Hi Lin, we rent coffee stands to trade fairs and hotel lobbies, and clients keep asking for a show. I want a two-armed robot barista: one arm holds a 12 oz paper cup, the other a 600 ml steel jug, and together they pour latte art in plain view. Figure on 200 stations a year. Parts should stay under €15,000 a station, not counting the coffee machine. Rental crews are rough, so our own workshop must be able to open and repair any joint.

It bolts onto our existing cabinet with six M8 bolts from below: three rows 445 mm apart, two bolts 1,080 mm apart in each. The cabinet supplies 48 V at 25 A to each arm, water at 3 bar and a waste barrel. The coffee machine is a bought super-automatic that froths its own milk: 436 mm wide, 600 deep, 70 kg, with its spout 140 mm behind its front and 271 above the counter. Cup and jug both have to get under that spout. Keep the counter within 1.7 m across and everything above the cabinet within 190 kg. Guests need a 13.3 inch screen, and the cabinet's order-code reader needs a 300 x 80 mm window near the front.

Each arm carries 3 kg at its tool flange (ISO 9409-1-50-4-M6), with joints that turn at 180 degrees a second. The pour has to repeat within half a millimetre. No cables outside the arms, people snag them. Milk will splash everywhere, so IP54. If the power dies while an arm is holding still, the cup may sink 60 mm at most, and someone must be able to push the dead arm aside by hand. The jug gets rinsed between drinks, with half a litre of water at most each time.

**Design reasoning**

**1. Where the arms stand, and how far they reach**

Both bases stand in front of the coffee machine, 880 mm apart, with the machine's front 355 mm behind their line. The spout is then √(448² + 495²) = 668 mm from the cup arm's base axis and 657 mm from the jug arm's. Upper arm, forearm, flange step and cup tool, laid out level, give 266 + 256.5 + 94 + 131 = 748 mm. The jug tool gives 705 mm.

Hanging the arms from a gantry would free the counter. It loses because it puts posts in the guests' view and 32 kg of arms high on a station that is moved often.

The jug needs six axes. The round cup could do with five, but a second type of arm means more castings and spares. The cost aim decides for two identical six-axis arms.

**2. Three joint sizes**

The worst case is 3 kg at the flange with the arm stretched level. The flange is then 662 mm from the shoulder axis. Link masses are estimates, to be weighed.

| Joint | Load + arm | Needed | Continuous / peak |
|---|---|---|---|
| Shoulder | 3 × 9.81 × 0.662 + 8 × 9.81 × 0.44 | 54 N m | 63 / 107 |
| Elbow | 3 × 9.81 × 0.396 + 5.4 × 9.81 × 0.26 | 25 N m | 32 / 70 |
| First wrist | 3 × 9.81 × 0.139 + 1.4 | 5.5 N m | 10 / 36 |

- **One size throughout** would save drawings. But three large wrist joints add about 4.5 kg near 550 mm, or 24 N m, and the shoulder then needs 78 N m. So base and shoulder are large, the elbow medium and the wrists small.
- **Reducers** are strain wave gears, 100 to 1, sizes 20, 17 and 14. A planetary gear with 5 arcminutes of backlash would move the cup by 1.1 mm at 748 mm.
- **Motors** are frameless, for 48 V. At 65% gear efficiency the large one gives 1.25 × 100 × 0.65 = 81 N m, so its reducer sets the rating. At 180°/s it turns at 3,000 rpm, its rated speed.
- **Bearings:** crossed rollers in the reducer carry the link. The base sees about 56 N m of tilting against a catalogue 187 N m.
- **Structure:** the upper arm tube, 75 outside and 65 inside, sees 6 MPa at 107 N m. Threads and stiffness set its wall, not strength.

**3. A brake that fits behind the motor**

A friction disc brake needs a magnet that overcomes its full clamping spring. Here a four-pointed steel star sits on the rotor between two bronze washers, and a 7 mm pin rises between its points when power fails. The solenoid only holds down the pin's spring, about 0.67 N.

In the large joint the washers are pressed with 190 N at a mean radius of 13.8 mm. At a friction coefficient of 0.2 the star slips at 2 × 0.2 × 190 × 0.0138 = 1.05 N m. The stretched arm asks 54 / 100 = 0.54 N m. The slip spares pin and gear the rotor's energy. The base joint holds up no weight, so its spring is 0.48 mm thick instead of 0.6 and presses with 95 N. Its star slips at 0.52 N m.

The price is play: up to a quarter turn of the rotor, or 0.9° at the joint. Over shoulder, elbow and first wrist this lets the cup sink 23 mm. Stopping the falling arm by slip can take about as much again.

**4. Three wires through every joint, and no milk**

Drives in the cabinet would need phase, brake and encoder wires for six joints through each arm. A drive board in every joint leaves supply, return and one CAN pair, at most 2.7 mm thick, which pass an 8 mm bore. The harness is tied on both sides of each joint, so its ±175° of twist reaches no plug.

All joints at rated torque and full speed take 188 N m × 3.14 / 0.65 / 48 V = 19 A. With 3 A for the tool board, 3 A remain for losses.

Links meet in spigots with an O-ring, a clocking pin and a ring of radial screws. A rubber band covers screws and gap, and at a joint its lip runs on the turning housing. Grease seals close the rotor shaft. Caps sit on sponge gaskets.

**5. Tools without fingers**

Motorised grippers would add cost, wiring and corners that hold milk.

- **Cup:** an open fork with a 73.6 mm mouth slides round the standing cup where that is 69.2 mm across, then rises until the cup hangs by its bead. The tool's cone slopes down to just under the rim, which keeps the end near the cup low under the spout.
- **Jug:** its handle slides into a groove, rests on a tongue and is pinched by two set screws. It comes off for washing.

**6. A counter that carries no arm**

The feet pass through 144 mm holes and bolt to 20 mm steel pads in a welded frame of 40 × 80 × 2 tube. The pads' seats are machined after welding, so both arms stand true.

The top is 12 mm compact laminate: 1.86 m² × 0.012 × 1,400 = 31 kg. Stone 20 mm thick would weigh 100 kg and bring the station to 234 kg. The laminate lies on 2 mm of elastic adhesive, so it can grow and shrink on the steel. Its two halves meet over the middle rail. A smoked acrylic cover lies flush over the code reader.

The rinser has nine 1.2 mm jets: level ones for the upturned jug's mouth, slanted ones for its wall and one for its bottom. At 3 bar they pass 10.2 mm² × 24.5 m/s × 0.8 = 0.20 l/s. The basin's floor falls to a gutter, and the gutter to the drain.

**7. Making 200 stations a year**

- **Housings (2,400 in three sizes) and elbows:** gravity die cast A356, with seats bored afterwards. Milling them from solid would cut away most of the block.
- **Caps:** moulded ABS. Bands: compression moulded NBR.
- **Feet, arm tubes, output flanges, bearing plates, adapters:** turned 6061-T6, since nearly every fit is round.
- **Rotor shafts:** C45, turned, hardened and ground at the seats.
- **Brake stars:** 42CrMo4, laser cut and hardened. Brake sleeves: brass, turned and reamed in one chucking.
- **Cup cone:** sintered PA12, as 200 a year don't repay a mould. Cup fork: milled 7075-T6.
- **Rinser:** 304 sheet, laser cut, folded and welded.
- **Frame:** S235, sawn, welded and powder coated, with seats masked.
- **Bought:** reducers, motors, encoders, solenoids, connectors, display, coffee machine, and rotor bearings with C3 clearance because their seats are tight.

**8. Assembly and service**

1. Bond stator and magnet ring. Fit the rotor with its bearings and close it with the bearing plate.
2. Bond on the wave generator, then fit reducer, brake stack and output flange. The base joint's stack gets the black spring, all others a bright one.
3. From the cap end add brake sleeve, pin, solenoid, drive board, encoder and cable plate. Test the joint. Letter a base joint BASE on the outside of its housing: its black spring is out of sight now, and it would fit as a shoulder.
4. Weld the frame, machine the pads, bed the counter and fit the rinser.
5. Bolt down the feet. Build each arm from its base joint to its tool flange, threading the harness before its contacts snap into their plugs, and set it on its foot.
6. Fit the tools, then the coffee machine and its screen.

For service, three or four screws free a cap. Plugs and solenoid are then in reach, and the drive board comes out after the cable plate and encoder ring. Before that, the harness tie is cut and the harness's power contacts are pushed out of their plug. A finger on the solenoid's stem frees the brake. The arm must be propped up first, or it falls.

**9. Check against the brief**

- **€15,000:** not costed. Identical arms, three joint sizes, castings and fingerless tools serve it. Before release, quotes for all parts at 200 stations a year must be added up, starting with the 12 reducers and 12 motors.
- **Workshop repair:** missed for the stator. Every joint opens with screws, but the stator is bonded in, so a failed one is replaced together with its housing. Before release it must be clamped under the bearing plate instead, so that it comes out alone. How the clamp takes up the tolerances between plate and stator has to be worked out; whether it then holds its torque and sheds its heat has to be tested.
- **Cabinet bolts:** met, 445 and 1,080 mm.
- **25 A:** to be tested. At rated torque 3 A are left for losses; joints at peak torque must not all run at full speed.
- **Under the spout:** met. Cup and jug are 110 mm tall, with 158 mm between drip tray and spout. There the first wrist stands 224 mm (cup) or 173 mm (jug) above the shoulder, which leaves √(522.5² − 224²) + 225 = 697 against 668 mm and √(522.5² − 173²) + 182 = 675 against 657 mm.
- **Counter and mass:** met, 1.54 of 1.7 m and an estimated 165 of 190 kg.
- **Screen and code window:** met. The screen is 13.3 inch. The window is a 354 × 94 mm oval, still 309 mm wide at 80 mm height, so 300 × 80 mm fits. Reading codes through smoked acrylic is to be tested.
- **3 kg:** met, 54 of 63 N m. Held stretched all day, it slightly exceeds the size 20 reducer's full-life rating of 52 N m, so the shoulder's average torque over a show has to be worked out and kept below that.
- **180°/s:** to be tested. The large motors need exactly their rated 3,000 rpm, so a sagging supply would slow them. If they fall short, they need a faster winding.
- **ISO flange and no outside cables:** met, four M6 on a 50 mm circle, and the harness runs inside from foot to flange.
- **0.5 mm and IP54:** to be tested. The screen's hood is open behind and must first get a sealed back.
- **60 mm sink:** about 46 mm from standstill, to be tested. From full speed the star slips for longer, and that stopping distance must be measured. At 180°/s the stretched arm moves the cup at 0.748 × 3.14 = 2.35 m/s. Within guests' reach the controller therefore holds flange and tools to 250 mm/s, the limit that ISO 10218-1 sets for teaching a robot by hand, and this slows the show. Before release the stopping distance and the measured force of a blow must confirm that limit or lower it.
- **Pushing a dead arm aside:** to be tested. Sideways at the flange it takes 52.5 / 0.66 = 80 N before gear friction with the arm stretched, and 52.5 / 0.33 = 160 N with the jug arm in its pouring pose, which is a hard push. With the cup arm drawn back, as while the jug fills, it is 52.5 / 0.25 = 210 N. If that proves too much, the base joint needs a still weaker slip spring. With the shoulder's slip spring in the base joint the pouring pose would take 320 N, which is too hard for most people. The price of the weaker spring is that after a power cut in motion the arm swings on up to twice as far. It is blackened as a mark, because in the shoulder it would let the arm drop.
- **Half a litre:** 0.40 l in two seconds. Whether two seconds clean the jug is to be tested.

The model doesn't have the stator's clamp yet, and its show runs at the joints' full speed, without the controller's limit. Its joints may also turn their whole ±175°, which can drive an arm into the counter: with the shoulder about 107° from upright, the elbow joint meets it. Before release the controller must get limits that keep both arms clear of the counter, the coffee machine and each other.

design.py (build123d, millimetres) builds the pieces and their assembly, and ends with product, the parts list, where each made piece names the folder of its shop programs. Part 1 of 4:

FILE: design.py
"""Dual-arm latte art station: two six-axis 3 kg cobot arms, cup and pitcher tools, rinser and counter."""
import math
from collections import defaultdict, namedtuple
from dataclasses import dataclass
from functools import cache

from build123d import *


# ---------------------------------------------------------------- axes
SHOULDER_HEIGHT, UPPER_ARM, FOREARM = 157, 266, 256.5
SHOULDER_OFFSET, WRIST_OFFSET, WRIST_STEP, FLANGE_STEP = 130, 119, 102.5, 94
ELBOW_OFFSET = SHOULDER_OFFSET + WRIST_STEP - WRIST_OFFSET
BASE_SPAN = 880
TRAVEL, SPEED, RATIO, PAYLOAD = 175, 180, 100, 3

AXES = ("base", "shoulder", "elbow", "wrist 1", "wrist 2", "wrist 3")
POSE = {"left": (-22.3, 8, 99.3, 100.8, 124.6, -27), "right": (-14.1, 2.5, -76.3, -68, -75.5, 11)}
FLANGE_CLOCK, PITCHER_CLOCK = -60, 90  # the tool flange on wrist 3, and the pitcher tool on its flange

# One drink: the axes' angles from the pouring pose, left arm and right arm. The times are for full speed; the controller's limit near guests stretches them
POURING = (0, 0, 0, 0, 0, 0)
CUP_LEVEL, CUP_SERVED, CUP_BACK = (2, 0, 7, 14, -3, -33), (-37, -24, 20, 3, -20, -33), (-20, -43, 31, -6, 14, -33)
CUP_SET_DOWN, CUP_AT_MACHINE, CUP_UNDER_SPOUT = (-37, -11.5, 35, 30, -20, -33), (20, -4, -5, -3, 28, -33), (45, 43, -73, -24, 16, -33)
JUG_EMPTIED, JUG_OVER_RINSER, JUG_ON_NOZZLE = (15, 13, -12, -5, -18, 19), (36, 1, -26, -31, -42, 109), (36, -22, -48, -76, -42, 109)
JUG_UPRIGHT, JUG_AT_MACHINE, JUG_UNDER_SPOUT = (-13, 16, -34, -24, 1, -71), (5, -11, -22, -39, -80, -71), (-11, -51, 34, -22, -79, -71)
CYCLE = [(0.4, CUP_LEVEL, JUG_EMPTIED), (0.7, CUP_SERVED, JUG_OVER_RINSER), (0.5, CUP_SET_DOWN, JUG_ON_NOZZLE), (0.4, CUP_SERVED, JUG_OVER_RINSER),
         (1.3, CUP_BACK, JUG_UPRIGHT), (0.3, CUP_AT_MACHINE, JUG_UPRIGHT), (0.5, CUP_UNDER_SPOUT, JUG_UPRIGHT), (0.5, CUP_AT_MACHINE, JUG_UPRIGHT),
         (0.6, CUP_BACK, JUG_AT_MACHINE), (0.5, CUP_BACK, JUG_UNDER_SPOUT), (0.5, CUP_BACK, JUG_AT_MACHINE), (0.8, POURING, POURING)]

# ---------------------------------------------------------------- sizes that all joint modules share
FIT, SEAM_FIT, BOND, TIGHT = 0.015, 0.045, 0.025, 0.006  # on the radius: pilots, seam spigots, glue lines, m5 bearing seats
BEARING_CLEARANCE = "C3"  # ISO 5753: the rotor bearings are bought with the wider radial clearance that their tight seats need
LEAD = 0.5  # lead-in of bores and spigots
SEAM_GAP, SLIDE_T, BAND_GROOVE, BAND_PROUD = 1, 0.8, 1.2, 0.1
BAND_STRETCH, BAND_BEAD, BAND_BEAD_W, BAND_LIP = 1, 0.4, 1.3, 0.1  # on the radius: beads under their seat, web over the beads, lip under them
BAND_OVER, BAND_PLAY = 3, 0.3  # the band reaches past its socket, across the seam
BAND_REBATE = BAND_OVER - SEAM_GAP + BAND_PLAY
HEAD_SINK = 0.2  # countersunk heads under the band
SEAM_CORD, HUB_CORD, CASE_CORD, GLAND_DEPTH, GLAND_WIDTH = 1, 1.5, 2, 0.8, 1.4  # O-rings, and their grooves as shares of the cord
SEAM_RING_Z, HUB_RING_Z = 1.8, 3  # inside the socket's mouth, and inside the reducer's face
SEAM_PIN_D, SEAM_PIN_L, SEAM_PIN_Z, SEAM_SLOT_H, SEAM_SLOT_L = 3, 8, 3.2, 5, 7  # the pin that clocks a seam, above the socket's floor
SEAM_PIN_SEAT = SEAM_PIN_D - 0.02
PITCH = {2: 0.4, 3: 0.5, 4: 0.7, 6: 1, 8: 1.25}
CLEAR = {2: 2.4, 3: 3.4, 4: 4.5, 6: 6.6, 8: 9}
CAP_HEAD = {2: (3.8, 1.5), 3: (5.5, 2.5), 4: (7, 3), 6: (10, 5), 8: (13, 6)}  # ISO 4762 head and key
SUNK_HEAD = {3: (6.72, 2), 4: (8.96, 2.5)}  # ISO 10642 head and key
AIR_GAP, MAGNET_OVER = 0.6, 2

POCKET_D, LEAD_NOTCH, TAIL_IN_SEAL = 10, 7, 3
CLIP_T, CLIP_W, CLIP_GROOVE, CLIP_DEPTH, CLIP_LAND = 1.2, 1.75, 1.3, 0.3, 1.3  # snap rings at both ends of the rotor shaft
POST_LONG, POST_SHORT, POST_STUD, POST_AF, POST_THREAD, POST_ROOM = 15, 10, 8, 5.5, 7.5, 5
PLATE_T, PLATE_BOSS, BOARD_T, SPIDER_T, SPIDER_ARM = 3, 6.5, 1.6, 1.5, 6
# heights above the deck on which the bearing plate lies
REAR_BEARING_TOP, WAVE_HIGH, WAVE_T, WAVE_PRESS = 4, 0.8, 0.4, 0.2
SLIP_Z, SLIP_T, SLIP_W, SLIP_SPRING_H = 7, 1, 5, 1
STAR_Z, STAR_T, STAR_POINTS, STAR_HUB, STAR_ROOT, STAR_TIP, STAR_BLEND = SLIP_Z + SLIP_T, 2, 4, 3.5, 6.5, 1.6, 6
SLIP_TOP = STAR_Z + STAR_T + SLIP_T
INCREMENTAL_TOP, ABSOLUTE_Z, ABSOLUTE_T, TUBE_TOP, TUBE_STEP, TUBE_FLAT = 14.5, 22, 3.5, 32.5, 0.5, 0.25
SHAFT_TOP = INCREMENTAL_TOP + CLIP_T + CLIP_LAND
RING_W, RING_SCREW_L, RING_SCREW_AT = 7, 6, 167  # the output is turned until this screw looks over the low side of the housing's rim
TIE_H, TIE_HOLE, TIE_EYE, BARB = 9, 3.2, 6.4, 0.35
MOUTH_R, SADDLE_R, SADDLE_LIP_R, SADDLE_H, SADDLE_X, SADDLE_GROOVE = 4, 6, 6.8, 6, -2, (1.5, 4.5)  # where the harness leaves the output flange
STRAP_W, STRAP_T, STRAP_HEAD, BUNDLE_SHIFT = 2.5, 1, 4.5, MOUTH_R - TIE_EYE / 2
JACK_D, JACK_OUT = 3, 4.5  # threads that draw the wave generator off, and how far they lie outside its bore
BOARD_Z = PLATE_T + POST_LONG
SPIDER_Z = BOARD_Z + BOARD_T + POST_SHORT
BOSS_Z = SPIDER_Z + SPIDER_T + POST_SHORT
CAP_SEAT = BOSS_Z + 3.2
PIN_D, PIN_PLAY, PIN_WAIST_D, PIN_STROKE, PIN_LOW, PIN_TOP, STAR_ROOM = 7, 0.05, 3, 3, 1.5, 13.5, 0.5
GAP_LOW, GAP_HIGH, GAP_X = STAR_Z - STAR_ROOM, STAR_Z + STAR_T + STAR_ROOM, -PIN_WAIST_D / 2  # the pin's waist, and the slot across its sleeve
GUIDE_D, GUIDE_LOW, GUIDE_TOP, GUIDE_PILOT, VENT_D = 12, 1, 21.5, 10, 2
GUIDE_FOOT_D, GUIDE_FOOT_W, GUIDE_FOOT_T, GUIDE_EAR, GUIDE_SCREW_L = 26, 13, 3, (2.5, 9), 12
GUIDE_THREAD = GUIDE_SCREW_L - GUIDE_FOOT_T - PLATE_T + 1
SPRING_D, SPRING_WIRE, SPRING_COILS, SPRING_FREE, SPRING_FITTED, SPRING_POCKET = 3.8, 0.25, 6, 9.5, 5, 4.2
COIL_D, COIL_H, NOSE_D, NOSE_PITCH, NOSE_L, NOSE_THREAD, COIL_LEAD_Z = 12, 19, 8, 1, 4, 5.5, 34
PLUNGER_D, PLUNGER_Z, PLUNGER_H, ROD_D, BUTTON_TOP = 6, 26, 10, 3, 41.5
READER_W, READER_D, READER_T, READER_SCREWS = 12, 7, 3.6, 8
CAP_WALL, CAP_DRAFT, CAP_WELL, CAP_LIP, CAP_SCREW_L, GASKET_T, GASKET_GAP = 2.3, 1.5, 6.8, 2.1, 8, 2, 1.35

# ---------------------------------------------------------------- harness and plugs
POWER_WIRE, CAN_WIRE, WIRE_BEND = 2.7, 2.2, 3  # diameters; the least bend radius in diameters
Lead = namedtuple("Lead", "d colour plug socket lay")  # socket: from the board's flat edge; lay: its place in the bundle
BUS = {"Supply": Lead(POWER_WIRE, "red", "Power", (-4.5, 3.75), (0.8, 1.45)), "Return": Lead(POWER_WIRE, "black", "Power", (-4.5, 11.25), (-1.6, 0)),
       "CAN": Lead(CAN_WIRE, "yellow", "CAN", (-6.5, 18.5), (0.8, -1.45))}
POWER_PEG, POWER_PITCH = 3, BUS["Return"].socket[1] - BUS["Supply"].socket[1]
LATCH_W, LATCH_T, CATCH_OUT, CATCH_Z, CATCH_H = 4, 0.9, 0.6, 2.8, 1.6
SHROUDS = {"Power": (14.3, 6.8, 7), "CAN": (5.8, 4.2, 4), "Motor": (13.6, 5.2, 8), "Brake": (5.9, 4.5, 6), "Encoder": (8, 2.9, 4.2),
           "Tool lead": (8.3, 4.2, 4)}  # length, width, height
SHROUD_WALL, SHROUD_FLOOR, PLUG_KEY = 0.6, 1, 0.8
MATED = {"Power": 11.5, "CAN": 7.3, "Motor": 16.5, "Brake": 8, "Encoder": 6.3, "Tool lead": 7.3}  # where the wire leaves, above the board
MOTOR_SOCKET, MOTOR_PITCH, MOTOR_HOLE, PORT_ARCH = (3, -28), 3.5, 1.8, 14.5
TOOL_AMPS, TOOL_LEAD = 3, 2  # the tool board's fuse, and the diameter of the lead to its socket


@dataclass(frozen=True)
class Module:
    """A joint module. Its z runs from the output to the cap, its x out of the side port, and they cross at its origin."""
    name: str
    r: float  # barrel
    front: float  # output end of the housing
    port: float  # end of the side port
    rim: float  # slanted cap seam, at the axis
    rise: float  # and how much higher it lies at the port
    top: float  # cap
    edge: float  # radius round the cap's top
    facets: tuple  # flats on the cap's edge
    posts: tuple  # standoff columns and cap screws
    post_r: float
    seat_r: float  # from here on: the port's socket
    seat_depth: float
    band_w: float
    seam_screw: tuple  # thread, length
    screws: int  # in each ring of screws
    cavity_r: float  # cable room in the port
    cavity_x: float
    gear: int  # strain wave size
    gear_r: float
    gear_flange: float
    gear_body_r: float
    gear_bolt_r: float
    gear_screw: int
    output_r: float
    output_bolt_r: float
    output_screw: tuple
    spline_r: float
    spline_w: float
    seal: tuple  # outside, width
    tail_seal: tuple  # bore, outside, width
    bearing: tuple  # number, bore, outside, width, inner ring's outside
    preload: tuple  # wave washer: waves, newtons
    slip: tuple  # the brake star's wave spring: thickness, newtons
    floor: float  # of the motor's room
    stator_r: float
    stack: float
    winding: float
    stator_bore_r: float
    magnet_bore_r: float
    deck: float
    tube_r: float
    tube_bore_r: float
    brake_at: float
    leads_at: float
    encoder_at: float
    phase_wire: float  # diameter
    motor: tuple  # N m, A, rpm
    torque: tuple  # continuous and peak, at the joint
    amps: float  # at the continuous torque

    slant = property(lambda m: math.degrees(math.atan2(m.rise, m.r)))
    seam = property(lambda m: Plane(Pos(0, 0, m.rim) * Rot(0, -m.slant, 0)))
    mouth = property(lambda m: Pos(m.port, 0, 0) * Rot(0, 90, 0))
    groove_r = property(lambda m: m.r - BAND_GROOVE)
    band_r = property(lambda m: m.groove_r - BAND_STRETCH)
    star_r = property(lambda m: m.pin_r - PIN_WAIST_D / 2 - STAR_ROOM)
    chamber_r = property(lambda m: m.post_r + POST_ROOM)
    gear_seat = property(lambda m: m.front + m.gear_flange + 0.5)
    output_z = property(lambda m: m.front - SEAM_GAP / 2)
    flange_z = property(lambda m: m.front - SEAM_GAP - m.seat_depth)
    flange_grip = property(lambda m: m.output_z - m.flange_z - m.output_screw[0] - 0.5)
    hub_r = property(lambda m: m.tail_seal[1] / 2 + 2)
    tail_r = property(lambda m: m.tail_seal[0] / 2)
    tail_end = property(lambda m: m.gear_seat - TAIL_IN_SEAL)
    tail_seal_z = property(lambda m: m.gear_seat - m.tail_seal[2])
    shaft_r = property(lambda m: m.bearing[1] / 2)
    journal_r = property(lambda m: m.shaft_r + TIGHT)
    nose_r = property(lambda m: m.shaft_r - 0.5)
    flat = property(lambda m: m.nose_r - 0.6)
    bearing_r = property(lambda m: m.bearing[2] / 2)
    front_bearing = property(lambda m: m.floor - m.bearing[3])
    rear_bearing = property(lambda m: m.deck + REAR_BEARING_TOP - m.bearing[3])
    web = property(lambda m: m.front_bearing - m.seal[1] - 1.5)
    gear_back = property(lambda m: m.web - 0.5)
    wave_z = property(lambda m: m.gear_back - m.spline_w)
    nose_end = property(lambda m: m.wave_z - CLIP_GROOVE - CLIP_LAND)
    case_ring_r = property(lambda m: m.gear_body_r - 3)
    stack_z = property(lambda m: m.floor + 1 + m.winding)
    pin_r = property(lambda m: m.stator_r + 1)
    riser_r = property(lambda m: m.pin_r + 0.5 + LEAD_NOTCH / 2)
    board_r = property(lambda m: m.chamber_r - 0.5)
    board_flat = property(lambda m: m.cavity_x - 1.5)
    ring_seat_r = property(lambda m: m.tube_r - TUBE_STEP)
    tie_r = property(lambda m: m.ring_seat_r + 5.5)
    spider_hub = property(lambda m: m.tie_r + 4.5)
    incremental_x = property(lambda m: -m.nose_r - 4.5)
    reader_r = property(lambda m: m.ring_seat_r + 6)


LARGE = Module(
    "Large", r=48.5, front=-59, port=70, rim=44.5, rise=8.5, top=67, edge=6, facets=(180,), posts=(45, 135, 225, 315), post_r=40,
    seat_r=42.5, seat_depth=12, band_w=15, seam_screw=(4, 12), screws=8, cavity_r=33, cavity_x=39,
    gear=20, gear_r=45, gear_flange=15, gear_body_r=36, gear_bolt_r=41, gear_screw=20, output_r=31, output_bolt_r=23, output_screw=(4, 16),
    spline_r=25.5, spline_w=9, seal=(32, 4), tail_seal=(20, 26, 4), bearing=(6805, 25, 37, 7, 28.8), preload=(5, 150), slip=(0.6, 190),
    floor=-15, stator_r=35, stack=18, winding=5, stator_bore_r=25.5, magnet_bore_r=20, deck=15, tube_r=8, tube_bore_r=6.5,
    brake_at=90, leads_at=270, encoder_at=195, phase_wire=1.8, motor=(1.25, 10.3, 3000), torque=(63, 107), amps=8)
MEDIUM = Module(
    "Medium", r=43.5, front=-52, port=62, rim=38.5, rise=7.5, top=61, edge=5, facets=(110, 250), posts=(60, 180, 300), post_r=35,
    seat_r=38, seat_depth=10, band_w=13, seam_screw=(3, 10), screws=8, cavity_r=30, cavity_x=35,
    gear=17, gear_r=40, gear_flange=12, gear_body_r=32, gear_bolt_r=36, gear_screw=16, output_r=27, output_bolt_r=20, output_screw=(4, 16),
    spline_r=21.5, spline_w=7, seal=(26, 4), tail_seal=(17, 23, 3), bearing=(6804, 20, 32, 7, 23.8), preload=(4, 110), slip=(0.4, 110),
    floor=-9, stator_r=30, stack=10, winding=4.5, stator_bore_r=21.5, magnet_bore_r=16.5, deck=12, tube_r=6.5, tube_bore_r=5,
    brake_at=120, leads_at=240, encoder_at=150, phase_wire=1.6, motor=(0.5, 5.5, 4000), torque=(32, 70), amps=5.5)
SMALL = Module(
    "Small", r=38, front=-42.5, port=59, rim=36.5, rise=6.5, top=57, edge=4, facets=(110, 250), posts=(60, 180, 300), post_r=30,
    seat_r=33, seat_depth=10, band_w=13, seam_screw=(3, 10), screws=6, cavity_r=27, cavity_x=30,
    gear=14, gear_r=35, gear_flange=10, gear_body_r=27, gear_bolt_r=31, gear_screw=12, output_r=22.5, output_bolt_r=17, output_screw=(3, 12),
    spline_r=18, spline_w=6, seal=(23, 3), tail_seal=(14, 20, 3), bearing=(6803, 17, 26, 5, 19.9), preload=(3, 70), slip=(0.25, 45),
    floor=-9, stator_r=25, stack=8, winding=4, stator_bore_r=17.5, magnet_bore_r=13, deck=9, tube_r=5.5, tube_bore_r=4,
    brake_at=120, leads_at=240, encoder_at=150, phase_wire=1.4, motor=(0.25, 3.4, 5000), torque=(10, 36), amps=2.1)
MODULES = (LARGE, LARGE, MEDIUM, SMALL, SMALL, SMALL)
BASE_SLIP = (0.48, 95)  # the base joint's own slip spring: it holds up no weight, and a dead arm must give way to a push
NECK, NECK_BLEND, WAIST, WAIST_SLANT = 1, 3, 0.4, 4  # the port's root, and the slanted step on the larger barrels

# ---------------------------------------------------------------- links
FOOT_H = SHOULDER_HEIGHT + LARGE.front - SEAM_GAP
FOOT_R, FOOT_FLANGE, FOOT_WAIST, FOOT_NECK, FOOT_BLEND = 70, 12, (56, 48), 84, 110
FOOT_BOLT_R, FOOT_BOLT_SEAT, FOOT_SPOT, FOOT_BORE_R, FOOT_FLOOR, DOWEL_D, DOWEL_L = 60, 14, 19, 40, 8, 6, 12
DOWEL_SEAT = DOWEL_D - 0.02  # pressed, down to the floor of its hole
DOWEL_SLOT_L, FOOT_DOWEL_DEPTH, ADAPTER_DOWEL_DEPTH = 8, 7, 6.2  # the holes and slots that slip over the dowels
INLET_THREAD, INLET_PITCH = 20, 1.5
SKIRT_R, SKIRT_H, SKIRT_T, SKIRT_LAND, SKIRT_KNEE, SKIRT_GAP = 95, 12, 1.5, 62, (84, 6), 1.2
Tube = namedtuple("Tube", "ends length r bore_r flare blend")
UPPER_TUBE = Tube((LARGE, MEDIUM), length=UPPER_ARM - LARGE.port - MEDIUM.port, r=37.5, bore_r=32.5, flare=45, blend=8)
FORE_END = 58
FORE_TUBE = Tube((SMALL, SMALL), length=FOREARM - FORE_END - SMALL.port, r=31.5, bore_r=27, flare=38, blend=10)
ELBOW_END = ELBOW_OFFSET + MEDIUM.front - SEAM_GAP
ELBOW_THROAT, ELBOW_WALLS = 0.5, (8.5, 7, 5.5, 5, 5.5, 7, 9.5)
# Tool flange to ISO 9409-1-50-4-M6
FLANGE_L = FLANGE_STEP + SMALL.front - SEAM_GAP
BOSS_R, BOSS_H, RECESS_R, RECESS_H, TOOL_BOLT_R, TOOL_THREAD = 31.5, 6.5, 15.75, 6.2, 25, 8
FLANGE_WALL, FLANGE_ROOM_R, FLANGE_EDGE, IO_Z, IO_SPOT, IO_THREAD, IO_PITCH = 14, 28, 2, -26, 14, 10, 0.75
IO_SEAT, FLANGE_SCREW_Z, FLANGE_SCREW_L, FLANGE_SCREW_SPOT = SMALL.r - 1, -37, 5, 6.5
LEDGE_R, LEDGE_Z, TOOL_BOARD_R, TOOL_BOARD_SCREW_R, TOOL_BOARD_SCREWS, TOOL_BOARD_SCREW_L = 20.5, -17, 27.7, 23.5, (0, 120, 240), 6
TOOL_BOARD_SOCKETS = {"Power": ((14.5, 0), 90), "CAN": ((-4, -20), 0), "Tool lead": ((-13, 13), 0)}  # place and angle

# ---------------------------------------------------------------- tools: z leaves the flange, x is the tool's up
ADAPTER_T, ADAPTER_GRIP, ADAPTER_BORE, STUB_R, STUB_H, STUB_SCREW_Z, STUB_SCREWS = 14, 7.5, 10.5, 18, 14, 21, (180,)
CONE_START, CONE_END, TIP_R, TIP_X, CONE_WALL, DIMPLE_Z, DIMPLE_D = 29, 81, 11.5, -18, 4, 65, 2
CUP_Z, CUP_TOP, CUP_R, CUP_FOOT_R, CUP_H, CUP_BEAD, CUP_WALL = 131, -6, 43, 30, 110, 1.6, 0.5
FORK_R, FORK_H, FORK_T, FORK_GAP, FORK_BLEND, FORK_TIP = 42.8, 14, 4, 120, 3, 5
TANG_W, TANG_H, TANG_L, TANG_SCREW_Z, TOOL_SCREW_L = 10, 12, 16, 73, 12
FORK_TOP = CUP_TOP - 2 * CUP_BEAD
HOLDER_END, STEP_R, FINGER_END, FINGER_R, FINGER_X = 68, 3, 109, 23.5, 13
HOLDER_SEAM, HOLDER_SEAM_W = ((BOSS_R + 0.1, 26), (28.6, HOLDER_END + 1)), 0.6
PITCHER_AT, PITCHER_R, PITCHER_FOOT_R, PITCHER_H, PITCHER_WALL = (-71, 88), 44, 45, 110, 0.8
SPOUT_OUT, SPOUT_W, SPOUT_L, HANDLE_W, HANDLE_T, HANDLE_L, HANDLE_DROP, HANDLE_BEND = 10, 36, 60, 18, 2, 80, 5, 8
CLAMP_L, CLAMP_W, CLAMP_T, CLAMP_SCREWS, CLAMP_SEAT, HANDLE_PLAY, SET_SCREW_L = 33, 25, 12, (26, 14), 4, 0.2, 10
TONGUE_L, TONGUE_T = 25, 3.5  # the stop under the handle's top leg
PITCHER_RIM = -CLAMP_W / 2 - TONGUE_L - HANDLE_T - HANDLE_DROP

# ---------------------------------------------------------------- station
RAIL_W, RAIL_H, RAIL_WALL, RAIL_L, RAIL_Y = 40, 80, 2, 1140, (-110, 335, 780)
RAIL_BOLT_X, SLEEVE_D, SLEEVE_PLAY, SLEEVE_THREAD = RAIL_L / 2 - 30, 20, 0.2, 20  # M8 bolts come up from the cabinet into welded sleeves
CROSS_L = RAIL_Y[1] - RAIL_Y[0] - RAIL_W
COUNTER_R, COUNTER_T, COUNTER_Y, COUNTER_GAP, COUNTER_EDGE = 770, 12, RAIL_Y[1], 1.5, 1
BED_W, BED_T = 30, 2  # the elastic adhesive between frame and counter
COUNTER_Z = RAIL_H + BED_T + COUNTER_T
COVER_Y, COVER_L, COVER_W = -207, 370, 110  # the flush cover over the cabinet's code reader
COVER_T, COVER_GAP, COVER_LEDGE = 4, 0.5, 8
FOOT_Z, FOOT_HOLE = COUNTER_Z + SKIRT_H - FOOT_WAIST[1], 144
PAD_W, PAD_L, PAD_T, PAD_HOLE, MACHINE_RAIL_X, LINE_HOLE, LINE_Y = 160, 150, 20, 40, 180, 60, 1000
CROSS_X = ([side * BASE_SPAN / 2 + edge * (PAD_W + RAIL_W) / 2 for side in (-1, 1) for edge in (-1, 1)], (-MACHINE_RAIL_X, MACHINE_RAIL_X))
CROSS_PLACES = [[Pos(x, (RAIL_Y[k] + RAIL_Y[k + 1]) / 2) * Rot(0, 0, 90) for x in xs] for k, xs in enumerate(CROSS_X)]  # beside the pads, and under the machine
BEARER_Y, PAD_SEAT, PAD_SEAT_R = 70, BED_T + RAIL_W + PAD_T - FOOT_Z, FOOT_R + 1
STUD_L, TERMINAL_AXIS, TERMINAL_END, BASIN_STUD_Y, RAIL_STUD_X = 12, 2.8, 26.5, 50, 100  # earth bonding
TRAY_Y, TRAY_L, TRAY_W, TRAY_T, TRAY_OPENING = 112, 400, 206, 1.5, (322, 168)
TRAY_BED = 1  # the sealant under the rinser's rim
BASIN_L, BASIN_W, BASIN_H, BEND_R, TRAY_CUT = 334, 180, 36, 1.5, (346, 192)
FLOOR_FALL, GUTTER_FALL, GUTTER_W, END_DROP = 1.5, 1, 56, 3  # degrees: from both ends to the gutter, and along it to the front
GRATE_PLAY, WELL_D, WELL_WALL, WELL_H = 1, 159, 1.5, 26
SLOT_W, SLOT_PITCH, SLOT_ROWS, SLOT_L, SLOT_BRIDGE, SLOT_MARGIN = 3, 10, 15, 36, 4, 7
NOZZLE_R, NOZZLE_H, NOZZLE_STUD, NOZZLE_BORE, JET_D, JETS, JET_Z = 7.5, 88, 12, 8.8, 1.2, 4, 69
NOZZLE_STUD_R, NOZZLE_HEAD, NOZZLE_ROOF, NOZZLE_SEAM = 7, 5, 81, (NOZZLE_R - 0.3, 62, 63)
NOZZLE_THREAD, NOZZLE_PITCH, NOZZLE_THREAD_L = 9.728, 0.907, 8  # ISO 228 G1/8 for a push-in fitting
DRAIN_D, DRAIN_WALL, DRAIN_L, DRAIN_Y, DRAIN_PLATE, DRAIN_PLATE_T, DRAIN_SINK = 25, 1.5, 30, -60, 36, 0.8, 0.3
MACHINE_AT, MACHINE_W, MACHINE_D, MACHINE_H, CHEEK = (8, 355), 436, 600, 518, 19
DRIP_Z, DRIP_TOP, FASCIA_Y, BAY_W, BAY_D, BAY_TOP = 52, 113, 135, 206, 70, 325
BROW_Y, BROW_Z, PANEL_Z, PANEL_TOP = 60, 346, 379, (100, 505)
WAND_X, WAND_Y, WAND_TIP, HOPPER_Y, HOPPER_H = 145, 104, 250, 230, 62
HALO, HALO_W, DOWNLIGHT_AT, DOWNLIGHT_D, LENS_T, DRIP_LID = (65, 55), 5, (120, -38), 16, 2, (372, 108, 77)
HOOD_W, HOOD_H, HOOD_D, HOOD_T, HOOD_Y, WINDOW, WINDOW_UP = 396, 238, 45, 2, 110, (296, 167), 2
HOOD_SCREW_X, HOOD_SCREW_ROWS, HOOD_NUT_L = 185, (15, 36), 14
DISPLAY = (330, 200, 20)

BOTTOM = (Align.CENTER, Align.CENTER, Align.MIN)
HANGING = (Align.CENTER, Align.CENTER, Align.MAX)
Arc = namedtuple("Arc", "r z radius")  # in an outline: an arc from the corner before; a positive radius turns clockwise


# ================================================================ sketches and features
def corners(outline):
    """The outline with each corner (r, z, chamfer) replaced by the two ends of its chamfer."""
    out = []
    for i, p in enumerate(outline):
        if len(p) == 2 or isinstance(p, Arc):
            out.append(p)
            continue
        for q in (outline[i - 1], outline[(i + 1) % len(outline)]):
            share = p[2] / math.dist(p[:2], q[:2])
            out.append((p[0] + (q[0] - p[0]) * share, p[1] + (q[1] - p[1]) * share))
    return out


def section(outline, plane=Plane.XZ):
    """A closed sketch through the corners of an outline."""
    points = corners(outline)
    with BuildSketch(plane) as sketch:
        with BuildLine():
            for a, b in zip(points, points[1:] + points[:1]):
                RadiusArc(a[:2], b[:2], b.radius) if isinstance(b, Arc) else Line(a[:2], b[:2])
        make_face()
    return sketch.sketch


def ring(inner, outer, low, high):
    return section([(inner, low), (outer, low), (outer, high), (inner, high)])


def polar(r, angle):
    return r * math.cos(math.radians(angle)), r * math.sin(math.radians(angle))


def screw_angles(m):
    return [(k + 0.5) * 360 / m.screws for k in range(m.screws)]


def circle_of(r, angles, z):
    return [Pos(*polar(r, a), z) for a in angles]


def radial(r, angles, z):
    """Places on a cylinder, each with its z pointing outward."""
    return [Rot(0, 0, a) * Pos(r, 0, z) * Rot(0, 90, 0) for a in angles]


def drill_depth(d, depth):
    return depth + 2.5 * PITCH[d]


def tapped_holes(places, d, depth):
    with Locations(*places):
        Cylinder(d / 2, depth, align=HANGING, mode=Mode.SUBTRACT)
        Cylinder((d - PITCH[d]) / 2, drill_depth(d, depth), align=HANGING, mode=Mode.SUBTRACT)


def band_groove(m):
    """The rebate for the seam band, from the end of a socket to its flank."""
    return 0, BAND_OVER - m.band_w


def gland(r, z, cord):
    """Root radius and both flanks of the groove for an O-ring that seals in a bore of radius r."""
    return r - GLAND_DEPTH * cord, z - GLAND_WIDTH * cord / 2, z + GLAND_WIDTH * cord / 2


def cut_grooves(grooves):
    for root, low, high in grooves:
        revolve(ring(root, root + 2, low, high), Axis.Z, mode=Mode.SUBTRACT)


def seam_pin_hole(m):
    return radial(m.groove_r, [0], SEAM_PIN_Z - m.seat_depth)[0]


def cut_seam_slot(m, floor):
    """The slot in a spigot that finds the socket's pin; floor lies on the socket's floor and looks into the spigot."""
    with BuildSketch(Plane(floor)) as slot:
        with Locations((m.seat_r, 0)):
            SlotCenterToCenter(2 * SEAM_SLOT_L, SEAM_PIN_D + 2 * FIT)
    extrude(slot.sketch, amount=SEAM_SLOT_H, mode=Mode.SUBTRACT)


def socket_holes(m):
    return radial(m.groove_r, screw_angles(m), -m.seat_depth / 2)


def cut_socket(m, mouth):
    """The female half of a seam: a seat, and under the band a ring of countersunk holes and the hole of its pin."""
    axis, d = Axis(mouth), m.seam_screw[0]
    seat = [(0, 0), (m.seat_r + LEAD, 0), (m.seat_r, -LEAD), (m.seat_r, -m.seat_depth), (0, -m.seat_depth)]
    revolve(section(seat).moved(mouth), axis, mode=Mode.SUBTRACT)
    revolve(ring(m.groove_r, m.r + 1, *band_groove(m)).moved(mouth), axis, mode=Mode.SUBTRACT)
    for at in socket_holes(m):
        with Locations(mouth * at * Rot(0, 0, 45)):
            CounterSinkHole(CLEAR[d] / 2, SUNK_HEAD[d][0] / 2 + HEAD_SINK, m.r - m.seat_r, 90)
    with Locations(mouth * seam_pin_hole(m)):
        Hole(SEAM_PIN_SEAT / 2, m.r - m.seat_r)


def slanted_oval(m, r, lift):
    """The cut through a cylinder of radius r, parallel to the cap seam and lift above it."""
    with BuildSketch(Plane(Pos(0, 0, lift) * m.seam.location)) as oval:
        Ellipse(r / math.cos(math.radians(m.slant)), r)
    return oval.sketch


# ================================================================ joint module: made pieces
@cache
def housing_skin(m, stock=0):
    """Barrel and side port as one solid; stock lengthens all three ends."""
    collar = m.port - m.seat_depth
    with BuildPart() as skin:
        with Locations(Pos(0, 0, m.front - stock) * Rot(0, 0, 180)):
            Cylinder(m.r, m.rim + m.rise - m.front + 1 + 2 * stock, align=BOTTOM)
        neck = [(0, 0), (m.r - NECK, 0), (m.r - NECK, collar - 4), (m.r, collar - 1), (m.r, m.port + stock), (0, m.port + stock)]
        revolve(section(neck).moved(Rot(0, 90, 0)), Axis.X)
        fillet(skin.edges().filter_by(GeomType.BSPLINE), NECK_BLEND)
        if m is not SMALL:
            with BuildPart(mode=Mode.SUBTRACT):
                revolve(ring(m.r - WAIST, m.r + 1, m.front - stock, m.front + 3 * WAIST_SLANT), Axis.Z)
                split(bisect_by=Plane(Pos(0, 0, m.front + WAIST_SLANT) * Rot(0, -WAIST_SLANT, 0)), keep=Keep.BOTTOM)
    return skin.part


def housing_bore(m):
    """From the output end: reducer, grease seal, front bearing, stator, bearing plate and electronics"""
    return [(0, m.front), (m.gear_r + LEAD, m.front), (m.gear_r, m.front + LEAD), (m.gear_r, m.gear_seat),
            (m.gear_body_r + 0.5, m.gear_seat), (m.gear_body_r + 0.5, m.web), (m.seal[0] / 2, m.web, LEAD), (m.seal[0] / 2, m.front_bearing),
            (m.bearing_r, m.front_bearing), (m.bearing_r, m.floor, LEAD), (m.stator_r - 1, m.floor), (m.stator_r - 1, m.stack_z),
            (m.stator_r + BOND, m.stack_z), (m.stator_r + BOND, m.deck, LEAD), (m.chamber_r, m.deck), (m.chamber_r, m.top), (0, m.top)]


def gear_holes(m):
    return [at * Rot(180, 0, 0) for at in circle_of(m.gear_bolt_r, screw_angles(m), m.gear_seat)]


def gear_thread(m):
    return m.gear_screw - m.gear_flange + 4.5


def lead_pocket(m):
    """Room under the bearing plate for the motor leads."""
    return Pos(*polar(m.stator_r + 2.5, m.leads_at), m.stack_z + m.stack)


def brake_place(m):
    return Rot(0, 0, m.brake_at) * Pos(m.pin_r, 0, 0)


GUIDE_HOLES = [Pos(GUIDE_EAR[0], side * GUIDE_EAR[1]) for side in (1, -1)]


def guide_screws(m, z):
    return [Pos(0, 0, z) * brake_place(m) * at for at in GUIDE_HOLES]


def housing(m):
    with BuildPart() as part:
        add(housing_skin(m))
        split(bisect_by=m.seam, keep=Keep.BOTTOM)
        revolve(section(housing_bore(m)).moved(Rot(0, 0, 180)), Axis.Z, mode=Mode.SUBTRACT)
        with Locations(m.mouth):
            Cylinder(m.cavity_r, m.port - m.cavity_x, align=HANGING, mode=Mode.SUBTRACT)
        cut_socket(m, m.mouth)
        revolve(ring(m.groove_r, m.r + 1, m.front, m.front + BAND_REBATE).moved(Rot(0, 0, 180)), Axis.Z, mode=Mode.SUBTRACT)
        with Locations(lead_pocket(m)):
            Cylinder(POCKET_D / 2, m.deck, align=BOTTOM, mode=Mode.SUBTRACT)
        tapped_holes(gear_holes(m), 3, gear_thread(m))
        tapped_holes(circle_of(m.post_r, m.posts, m.deck), 3, POST_STUD - PLATE_T + 1)
        tapped_holes(guide_screws(m, m.deck), 3, GUIDE_THREAD)
    return part.part


def cap_dome(m, wall=0):
    low, top, edge = m.rim - m.rise - 3, m.top - wall, m.edge - wall * 0.8
    r_low = m.r + 0.4 - wall
    r_top = r_low - (top - edge - low) * math.tan(math.radians(CAP_DRAFT))
    return section([(0, low), (r_low, low), (r_top, top - edge), Arc(r_top - edge, top, -edge), (0, top)]).moved(Rot(0, 0, 15))


def cap_slots(m, width, z):
    """An outward slot at each cap screw."""
    with BuildSketch(Plane.XY.offset(z)) as slots:
        with Locations(*[Rot(0, 0, a) * Pos(m.post_r + 6, 0) for a in m.posts]):
            SlotCenterToCenter(12, width)
    return slots.sketch


def cap_body(m, wall=0):
    with BuildPart() as body:
        revolve(cap_dome(m, wall), Axis.Z)
        for a in m.facets:
            split(bisect_by=Plane(Rot(0, 0, a) * Pos(0.7 * m.r, 0, m.top - wall) * Rot(0, 14, 0)), keep=Keep.BOTTOM)
    return body.part


@cache
def cap_outside(m):
    """The cap as a solid: dome, lip over the housing's rim, and screw notches."""
    with BuildPart() as part:
        add(cap_body(m))
        split(bisect_by=m.seam.offset(GASKET_GAP + 0.5), keep=Keep.TOP)
        loft([slanted_oval(m, m.r + 1.6, -1), slanted_oval(m, m.r + 1.5, CAP_LIP), slanted_oval(m, m.r - 0.8, CAP_LIP + 2)], ruled=True)
        extrude(cap_slots(m, CAP_WELL, m.deck + CAP_SEAT), amount=10, taper=-2, mode=Mode.SUBTRACT)
    return part.part


@cache
def cap_room(m):
    """The hollow of the cap, round its screw bosses"""
    with BuildPart() as part:
        add(cap_body(m, CAP_WALL))
        split(bisect_by=m.seam, keep=Keep.TOP)
        extrude(cap_slots(m, CAP_WELL + 3, m.deck + BOSS_Z), amount=12, taper=-2, mode=Mode.SUBTRACT)
        loft([slanted_oval(m, m.r + 0.25, -1.5), slanted_oval(m, m.r + 0.15, GASKET_GAP)], ruled=True)
        with Locations(*circle_of(m.post_r, m.posts, m.deck + BOSS_Z)):
            Cylinder(CLEAR[3] / 2, CAP_SEAT - BOSS_Z, align=BOTTOM)
    return part.part


def cap(m):
    with BuildPart() as part:
        add(cap_outside(m))
        add(cap_room(m), mode=Mode.SUBTRACT)
    return part.part


def gasket_ovals(m):
    return [(r / math.cos(math.radians(m.slant)), r) for r in (m.r, m.r - 3.1)]


def gasket(m):
    outer, inner = gasket_ovals(m)
    with BuildPart() as part:  # closed-cell EPDM sponge, squeezed by a third
        with BuildSketch():
            Ellipse(*outer)
            Ellipse(*inner, mode=Mode.SUBTRACT)
        extrude(amount=GASKET_T)
    return part.part


def band_inside(m):
    """From the socket's side, with its mouth at z = 0: a bead on each side of the screws, a thin hinge over the gap, and the lip."""
    low, web, lip, flank = BAND_OVER - m.band_w, m.band_r + BAND_BEAD, m.band_r - BAND_LIP, BAND_BEAD
    return [(web, low), (m.band_r, low + flank), (m.band_r, low + BAND_BEAD_W - flank), (web, low + BAND_BEAD_W),
            (web, -BAND_BEAD_W), (m.band_r, flank - BAND_BEAD_W), (m.band_r, -flank), (m.groove_r, SEAM_GAP - flank), (m.groove_r, SEAM_GAP + 0.2),
            (lip, BAND_OVER - 0.6), (lip, BAND_OVER - 0.3), (m.band_r + 0.1, BAND_OVER)]


def band(m):
    """Drawn as moulded: the beads' bore is 2 under its seat and the lip's 2.2, and the mould holds 0.5. The beads keep it on the socket;
    the lip runs, with food-grade grease behind it, on the next housing."""
    inside, outside = band_inside(m), m.r + BAND_PROUD
    with BuildPart() as part:
        revolve(section([*inside, (outside, inside[-1][1], 0.4), (outside, inside[0][1], 0.4)]), Axis.Z)
    return part.part


def slide_ring(m):
    with BuildPart() as part:  # carries the band over the turning gap
        revolve(ring(m.seat_r + 0.15, m.groove_r, 0, SLIDE_T), Axis.Z)
    return part.part


def output_flange_outline(m):
    """Spigot, hub, inside the hub the seats of tail seal and cable tube, and the boss that becomes the harness's saddle."""
    seal_r, floor, end = m.tail_seal[1] / 2, m.tail_seal_z - 1, m.flange_z - SADDLE_H
    funnel = [(MOUTH_R, m.flange_z + 3 - 0.6 * (m.tube_bore_r - MOUTH_R))] * (m.tube_bore_r > MOUTH_R)
    return [(m.seat_r - SEAM_FIT, m.flange_z, LEAD), (m.seat_r - SEAM_FIT, m.output_z, 0.3), (m.hub_r - FIT, m.output_z), (m.hub_r - FIT, m.gear_seat, LEAD),
            (seal_r, m.gear_seat, 0.3), (seal_r, m.tail_seal_z), (m.tail_r + 1, m.tail_seal_z), (m.tail_r + 1, floor),
            (m.tube_r + BOND, floor, LEAD), (m.tube_r + BOND, m.flange_z + 3), (m.tube_bore_r, m.flange_z + 3), *funnel,
            (MOUTH_R, end, LEAD), (SADDLE_LIP_R, end), (SADDLE_LIP_R, m.flange_z)]


def output_rings(m):
    """Radius, height and cord of the O-rings on the spigot and on the hub."""
    return (m.seat_r, m.front - SEAM_GAP - SEAM_RING_Z, SEAM_CORD), (m.hub_r, m.output_z + HUB_RING_Z, HUB_CORD)


def output_flange_taps(m):
    return radial(m.seat_r, screw_angles(m), m.flange_z + m.seat_depth / 2)


def seam_thread(m):
    return m.seam_screw[1] - (m.groove_r - HEAD_SINK - m.seat_r) + 1


def output_bolts(m, z):
    return [at * Rot(180, 0, 0) for at in circle_of(m.output_bolt_r, screw_angles(m), z)]


def output_flange(m):
    d = m.output_screw[0]
    with BuildPart() as part:
        revolve(section(output_flange_outline(m)), Axis.Z)
        cut_grooves(gland(*seal) for seal in output_rings(m))
        cut_grooves([(SADDLE_R, m.flange_z - SADDLE_GROOVE[1], m.flange_z - SADDLE_GROOVE[0])])
        with Locations((SADDLE_X, 0, m.flange_z)):  # a tie binds the harness to what is left, so that its twist ends here
            Box(2 * SADDLE_LIP_R, 3 * SADDLE_LIP_R, SADDLE_H, align=(Align.MIN, Align.CENTER, Align.MAX), mode=Mode.SUBTRACT)
        cut_seam_slot(m, Pos(0, 0, m.flange_z))
        with Locations(*output_bolts(m, m.flange_z)):
            CounterBoreHole(CLEAR[d] / 2, d, d + 0.5, m.output_z - m.flange_z)
        tapped_holes(output_flange_taps(m), m.seam_screw[0], seam_thread(m))
    return part.part


def cable_tube_outline(m):
    low, shoulder, high = m.flange_z + 3, m.deck + ABSOLUTE_Z, m.deck + TUBE_TOP
    return [(m.tube_r, low, 0.3), (m.tube_r, shoulder), (m.ring_seat_r, shoulder), (m.ring_seat_r, high, 0.3), (m.tube_bore_r, high, 0.3), (m.tube_bore_r, low, 0.3)]


def cable_tube(m):
    with BuildPart() as part:  # its shoulder sets the absolute ring 0.5 under the reader, and its flat clocks the ring
        revolve(section(cable_tube_outline(m)), Axis.Z)
        with Locations((TUBE_FLAT - m.ring_seat_r, 0, m.deck + ABSOLUTE_Z)):
            Box(2, m.tube_r * 2, TUBE_TOP, align=(Align.MAX, Align.CENTER, Align.MIN), mode=Mode.SUBTRACT)
    return part.part


def rotor_shaft_outline(m):
    """From the tail seal: wave generator, seal and front bearing, magnet seat, rear bearing, brake star and encoder ring."""
    high, magnet = m.deck + SHAFT_TOP, m.stack_z - MAGNET_OVER
    nose, shoulder, seat, bore = m.nose_r - FIT, m.bearing[4] / 2 - 0.2, m.magnet_bore_r - BOND, m.tube_r + 0.5
    magnet_end = magnet + m.stack + 2 * MAGNET_OVER
    return [(m.tail_r - 0.4, m.tail_end), (m.tail_r, m.tail_end + 1), (m.tail_r, m.nose_end), (nose, m.nose_end, 0.3), (nose, m.gear_back),
            (m.journal_r, m.gear_back, 0.2), (m.journal_r, m.floor), (shoulder, m.floor),
            (shoulder, magnet - 1.5), (seat + 1.5, magnet - 1.5), (seat + 1.5, magnet), (seat, magnet), (seat, magnet_end, LEAD),
            (shoulder, magnet_end), (shoulder, m.rear_bearing), (m.journal_r, m.rear_bearing), (m.journal_r, m.deck + SLIP_Z, 0.2),
            (nose, m.deck + SLIP_Z), (nose, high, 0.3), (bore, high), (bore, m.tail_end)]


def clip_grooves(m):
    """Root radius and flanks of the snap ring grooves under the wave generator and over the incremental ring."""
    return [(m.nose_r - CLIP_DEPTH, top - CLIP_GROOVE, top) for top in (m.wave_z, m.deck + INCREMENTAL_TOP + CLIP_T)]


def shaft_flats(m):
    """Start and length of the driving flats for the wave generator, and for friction washers and incremental ring."""
    return (m.nose_end, m.gear_back - m.nose_end), (m.deck + SLIP_Z, SHAFT_TOP - SLIP_Z)


def rotor_shaft(m):
    with BuildPart() as part:
        revolve(section(rotor_shaft_outline(m)), Axis.Z)
        cut_grooves(clip_grooves(m))
        for z, length in shaft_flats(m):
            with Locations((m.flat - FIT, 0, z)):
                Box(2, 2 * m.nose_r, length, align=(Align.MIN, Align.CENTER, Align.MIN), mode=Mode.SUBTRACT)
    return part.part


def bearing_plate_outline(m):
    low, boss, roof = m.rear_bearing - m.deck, m.bearing_r + 3, REAR_BEARING_TOP + WAVE_HIGH
    return [(boss, low, 0.3), (boss, 0), (m.chamber_r - FIT, 0, LEAD), (m.chamber_r - FIT, PLATE_T, 0.3), (boss, PLATE_T), (boss, PLATE_BOSS, 0.3),
            (m.bearing_r - 2.5, PLATE_BOSS), (m.bearing_r - 2.5, roof), (m.bearing_r, roof), (m.bearing_r, low, LEAD)]


def lead_notch(m):
    """Open to the rim, so that the motor's plug needn't pass. In plate and board it keeps the leads 2.5 outside the star's points."""
    with BuildSketch() as notch:
        with Locations(Rot(0, 0, m.leads_at) * Pos(m.riser_r + 5, 0)):
            SlotCenterToCenter(10, LEAD_NOTCH)
    return notch.sketch


def bearing_plate(m):
    with BuildPart() as part:
        revolve(section(bearing_plate_outline(m)), Axis.Z)
        with Locations((m.board_flat, 0, 0)):  # the harness passes here
            Box(20, 2 * m.r, 20, align=(Align.MIN, Align.CENTER, Align.CENTER), mode=Mode.SUBTRACT)
        with Locations(*circle_of(m.post_r, m.posts, 0), *guide_screws(m, 0)):
            Hole(CLEAR[3] / 2)
        extrude(lead_notch(m), amount=PLATE_T, mode=Mode.SUBTRACT)
        with Locations(brake_place(m) * Pos(0, 0, PLATE_T)):  # seat of the brake sleeve's pilot and of the spring
            CounterBoreHole(VENT_D / 2, GUIDE_PILOT / 2, PLATE_T - GUIDE_LOW)
    return part.part


def keyed_hole(m, play=0):
    """The bore that fits the rotor shaft's nose and its flat."""
    with BuildSketch() as hole:
        Circle(m.nose_r + play)
        split(bisect_by=Plane.YZ.offset(m.flat + play), keep=Keep.BOTTOM)
    return hole.sketch


def star_sketch(m):
    hub, tip = m.nose_r + STAR_HUB, m.star_r
    with BuildSketch() as star:
        Circle(hub)
        with PolarLocations(0, STAR_POINTS, m.brake_at + 180 / STAR_POINTS):
            Polygon((hub - 1, -STAR_ROOT / 2), (tip, -STAR_TIP / 2), (tip, STAR_TIP / 2), (hub - 1, STAR_ROOT / 2), align=None)
        fillet([v for v in star.vertices() if math.hypot(v.X, v.Y) < hub + 1 and abs(v.Y) > 0.01], STAR_BLEND)
        fillet([v for v in star.vertices() if math.hypot(v.X, v.Y) > tip - 1], 0.5)
        Circle(m.nose_r + 0.1, mode=Mode.SUBTRACT)
    return star.sketch


def brake_star(m):
    """Round in its bore and held by friction alone: it slips at 1.1, 0.53 or 0.19 N m, about twice what the stretched arm asks, and in the base, which holds up no weight, at 0.52.
    So the pin stops only the star itself, 0.17 J at most at 3000 rpm. Point and slim hub spring together, with 1050 MPa of the 1450 that they bear."""
    with BuildPart() as part:
        extrude(star_sketch(m), amount=STAR_T)
    return part.part


def friction_washer_sketch(m):
    with BuildSketch() as washer:
        Circle(m.nose_r + SLIP_W)
        add(keyed_hole(m, 0.05), mode=Mode.SUBTRACT)
    return washer.sketch


def friction_washer(m):
    with BuildPart() as part:  # one on each side of the star, dry
        extrude(friction_washer_sketch(m), amount=SLIP_T)
    return part.part


BRAKE_PIN_OUTLINE = [(SPRING_POCKET / 2, PIN_LOW), (PIN_D / 2, PIN_LOW, 0.3), (PIN_D / 2, PIN_TOP, 0.3), (0, PIN_TOP), (0, GUIDE_LOW + SPRING_FITTED),
                     (SPRING_POCKET / 2, GUIDE_LOW + SPRING_FITTED)]


def make_brake_pin():
    """A spool that runs in one bore, under and over the star. Held down, its waist lets the points pass; let go, its lower land rises between them."""
    with BuildPart() as part:
        revolve(section(BRAKE_PIN_OUTLINE), Axis.Z)
        revolve(ring(PIN_WAIST_D / 2, PIN_D, GAP_LOW, GAP_HIGH), Axis.Z, mode=Mode.SUBTRACT)
    return part.part


GUIDE_BORE, GUIDE_FOOT_TOP = PIN_D + PIN_PLAY, PLATE_T + GUIDE_FOOT_T
BRAKE_SLEEVE_OUTLINE = [(GUIDE_BORE / 2, GUIDE_LOW + 0.2), (GUIDE_PILOT / 2 - FIT, GUIDE_LOW + 0.2, 0.3), (GUIDE_PILOT / 2 - FIT, PLATE_T), (GUIDE_FOOT_D / 2, PLATE_T),
                        (GUIDE_FOOT_D / 2, GUIDE_FOOT_TOP), (GUIDE_D / 2, GUIDE_FOOT_TOP), (GUIDE_D / 2, GUIDE_TOP, 0.3), (GUIDE_BORE / 2, GUIDE_TOP)]

def make_brake_sleeve():
    """Both of the pin's guides. Its pilot takes the star's blow (900 N at most) into the bearing plate, and two screws hold it down on the housing."""
    with BuildPart() as part:
        revolve(section(BRAKE_SLEEVE_OUTLINE), Axis.Z)
        Box(GUIDE_FOOT_W, 2 * GUIDE_FOOT_D, GUIDE_TOP, align=BOTTOM, mode=Mode.INTERSECT)
        with Locations((GAP_X, 0, GAP_LOW)):
            Box(GUIDE_D, 2 * GUIDE_D, GAP_HIGH - GAP_LOW, align=(Align.MAX, Align.CENTER, Align.MIN), mode=Mode.SUBTRACT)
        with Locations(*GUIDE_HOLES):
            Hole(CLEAR[3] / 2)
        with Locations((0, 0, GUIDE_TOP)):
            Hole(NOSE_D / 2, NOSE_THREAD)
    return part.part


def make_brake_spring():
    with BuildPart() as part:  # 0.22 N with the pin up, 0.67 N with it down; the coil is drawn as its envelope
        revolve(ring(SPRING_D / 2 - SPRING_WIRE, SPRING_D / 2, 0, SPRING_FITTED), Axis.Z)
    return part.part


def board_sketch(m):
    with BuildSketch() as board:
        Circle(m.board_r)
        split(bisect_by=Plane.YZ.offset(m.board_flat), keep=Keep.BOTTOM)
        with Locations(brake_place(m) * Pos(5, 0)):
            RectangleRounded(COIL_D + 11, COIL_D + 2, 1, mode=Mode.SUBTRACT)
        add(lead_notch(m), mode=Mode.SUBTRACT)
        Circle(m.tube_r + 1, mode=Mode.SUBTRACT)
    return board.sketch


def bus_socket(m, lead, side):
    """side is 1 for the wires from the port, -1 for those from the cable tube."""
    return m.board_flat + lead.socket[0], side * lead.socket[1]


def board_sockets(m):
    """Kind, place and angle of each socket on the drive board. All look up, clear of the cable plate."""
    x, y = BUS["Supply"].socket
    bus = [socket for side in (1, -1) for socket in (("Power", (m.board_flat + x, side * (y + POWER_PITCH / 2)), side * 90), ("CAN", bus_socket(m, BUS["CAN"], side), 90))]
    return [*bus, ("Motor", MOTOR_SOCKET, 0), ("Brake", tuple((brake_place(m) * Pos(-3, -COIL_D / 2 - 7.5)).position)[:2], m.brake_at),
            ("Encoder", polar(m.reader_r + 14, m.encoder_at), m.encoder_at + 90)]


def drive_board(m):
    with BuildPart() as part:
        extrude(board_sketch(m), amount=BOARD_T)
        with Locations(*circle_of(m.post_r, m.posts, 0)):
            Hole(3.2 / 2)
        with Locations(*[bus_socket(m, lead, side) for lead in BUS.values() for side in (1, -1) if lead.plug == "Power"]):
            Hole(POWER_PEG / 2 + 0.1)
        with Locations(MOTOR_SOCKET), GridLocations(MOTOR_PITCH, 0, 3, 1):
            Hole(MOTOR_HOLE / 2)
    return part.part


def reader_place(m):
    return Rot(0, 0, m.encoder_at) * Pos(m.reader_r, 0)


def reader_screws(m):
    return [reader_place(m) * Pos(0, side * READER_SCREWS / 2) for side in (1, -1)]


def tie_place(m):
    """Under the harness's arch from the cable tube to its sockets, with x along the harness."""
    x, y = bus_socket(m, BUS["Return"], -1)
    return Rot(0, 0, math.degrees(math.atan2(y, x))) * Pos(m.tie_r, 0)


def spider_sketch(m):
    with BuildSketch() as spider:
        Circle(m.spider_hub)
        with Locations(*[Rot(0, 0, a) * Pos(m.post_r / 2, 0) for a in m.posts]):
            SlotCenterToCenter(m.post_r, SPIDER_ARM + 0.6)
        fillet([v for v in spider.vertices() if abs(math.hypot(v.X, v.Y) - m.spider_hub) < 0.01 and v.Y], 2)
    return spider.sketch


def cable_plate(m):
    with BuildPart() as part:  # steadies the cable tube, and carries the absolute reader and the harness tie
        extrude(spider_sketch(m), amount=SPIDER_T)
        Hole(m.ring_seat_r + 1)
        with Locations(*circle_of(m.post_r, m.posts, 0)):
            Hole(3.2 / 2)
        with Locations(*reader_screws(m)):
            Hole(CLEAR[2] / 2)
        with Locations(tie_place(m)):
            Hole(TIE_HOLE / 2)
    return part.part


# ================================================================ joint module: bought pieces
def gear_case(m):
    """Circular spline and the outer ring of the crossed roller bearing."""
    face, teeth = m.gear_seat - m.gear_flange, m.gear_back - m.spline_w
    with BuildPart() as part:
        revolve(section([(m.gear_r - FIT, face), (m.gear_r - FIT, m.gear_seat, LEAD), (m.gear_body_r, m.gear_seat), (m.gear_body_r, m.gear_back, LEAD),
                         (m.spline_r + 0.3, m.gear_back), (m.spline_r + 0.3, teeth), (m.output_r + 0.3, teeth), (m.output_r + 0.3, face)]), Axis.Z)
        revolve(ring(m.case_ring_r - GLAND_WIDTH * CASE_CORD, m.case_ring_r, m.web - GLAND_DEPTH * CASE_CORD, m.web), Axis.Z, mode=Mode.SUBTRACT)
        with Locations(*[at * Pos(0, 0, m.gear_flange) for at in gear_holes(m)]):
            CounterBoreHole(CLEAR[3] / 2, 3, 3.3, m.gear_flange)
    return part.part


def gear_output(m):
    """Inner ring of the crossed roller bearing with the thin flexspline cup."""
    with BuildPart() as part:
        revolve(section([(m.output_r, m.output_z, LEAD), (m.output_r, m.gear_seat), (m.spline_r, m.gear_seat), (m.spline_r, m.gear_back),
                         (m.spline_r - 0.6, m.gear_back), (m.spline_r - 0.6, m.gear_seat), (m.hub_r, m.gear_seat), (m.hub_r, m.output_z, LEAD)]), Axis.Z)
        with Locations(*output_bolts(m, m.output_z)):
            Hole(m.output_screw[0] / 2, output_thread(m))
    return part.part


def output_thread(m):
    return m.output_screw[1] - m.flange_grip + 1.5


def jack_holes(m):
    return circle_of(m.nose_r + JACK_OUT, (90, 270), m.spline_w)


def wave_generator(m):
    """Bonded on the shaft's ground nose with retaining compound, in a gap of 0.03 on the diameter: at 5 MPa that bears 12 N m on the smallest
    and 36 on the largest, which carries 1.65. Flat and snap ring only back it up. Two screws jack it off for service."""
    with BuildPart() as part:
        Cylinder(m.spline_r - 0.8, m.spline_w, align=BOTTOM)
        extrude(keyed_hole(m), amount=m.spline_w, mode=Mode.SUBTRACT)
        with Locations((0, 0, m.spline_w)):  # leads the flat in
            Cone(m.flat - 0.1, m.nose_r + 0.05, 1, align=HANGING, mode=Mode.SUBTRACT)
        with Locations(*jack_holes(m)):
            Hole(JACK_D / 2)
    return part.part


def stator(m):
    """Lamination stack with its potted end windings."""
    inner, outer, high = m.stator_bore_r + 1.3, m.stator_r - 1.8, m.stack + m.winding
    with BuildPart() as part:
        revolve(section([(m.stator_r, 0), (m.stator_r, m.stack), (outer, m.stack), (outer, high, 1), (inner, high, 1), (inner, m.stack), (m.stator_bore_r, m.stack),
                         (m.stator_bore_r, 0), (inner, 0), (inner, -m.winding, 1), (outer, -m.winding, 1), (outer, 0)]), Axis.Z)
    return part.part


def magnet_ring(m):
    with BuildPart() as part:
        revolve(ring(m.magnet_bore_r, m.stator_bore_r - AIR_GAP, -MAGNET_OVER, m.stack + MAGNET_OVER), Axis.Z)
    return part.part


def raceway(m, r):
    """The side of a bearing ring that faces the other, with the row of balls as a bead."""
    w = m.bearing[3]
    return [(r, 0), (r, 0.25 * w), Arc(r, 0.75 * w, -0.27 * w), (r, w)]


def bearing_inner(m):
    with BuildPart() as part:
        revolve(section([(m.shaft_r, 0), *raceway(m, m.bearing[4] / 2), (m.shaft_r, m.bearing[3])]), Axis.Z)
    return part.part


def bearing_outer(m):
    inner, w = m.bearing[4] / 2 + 0.05, m.bearing[3]
    with BuildPart() as part:
        revolve(section([(m.bearing_r, 0, 0.3), *raceway(m, inner), (m.bearing_r, w, 0.3)]), Axis.Z)
    return part.part


def wavy_ring(inner, outer, waves, t, high):
    """A wave spring, drawn a little into the face that it presses."""
    wave = (high + WAVE_PRESS - t) / 2
    edges = [Edge.make_spline([(*polar(r, a), wave + wave * math.cos(math.radians(waves * a))) for a in range(0, 360, 6)], periodic=True) for r in (inner, outer)]
    with BuildPart() as part:
        extrude(Face.make_surface_from_curves(*edges), amount=t, dir=(0, 0, 1))
    return part.part


def wave_washer(m):
    return wavy_ring(m.bearing_r - 2.3, m.bearing_r - 0.2, m.preload[0], WAVE_T, WAVE_HIGH)


def slip_spring(m, t=None):
    return wavy_ring(m.nose_r + 0.3, m.nose_r + SLIP_W - 0.7, 3, t or m.slip[0], SLIP_SPRING_H)


def snap_ring(m):
    with BuildPart() as part:
        revolve(ring(m.nose_r - CLIP_DEPTH, m.nose_r - CLIP_DEPTH + CLIP_W, -CLIP_T, 0), Axis.Z)
        Box(m.r, 2, 4, align=(Align.MIN, Align.CENTER, Align.CENTER), mode=Mode.SUBTRACT)
    return part.part


def o_ring(outer_r, cord):
    with BuildPart() as part:
        Torus(outer_r - cord / 2, cord / 2)
    return part.part


def lip_seal(bore, outside, w):
    """The lip looks toward the grease, at z = 0."""
    inner, outer = bore / 2, outside / 2
    with BuildPart() as part:
        revolve(section([(outer, 0), (outer, w), (inner + 1, w), (inner, 1), (inner, 0.4), (inner + 0.8, 0.4), (inner + 1.6, w - 1), (outer - 0.8, w - 1), (outer - 0.8, 0)]), Axis.Z)
    return part.part
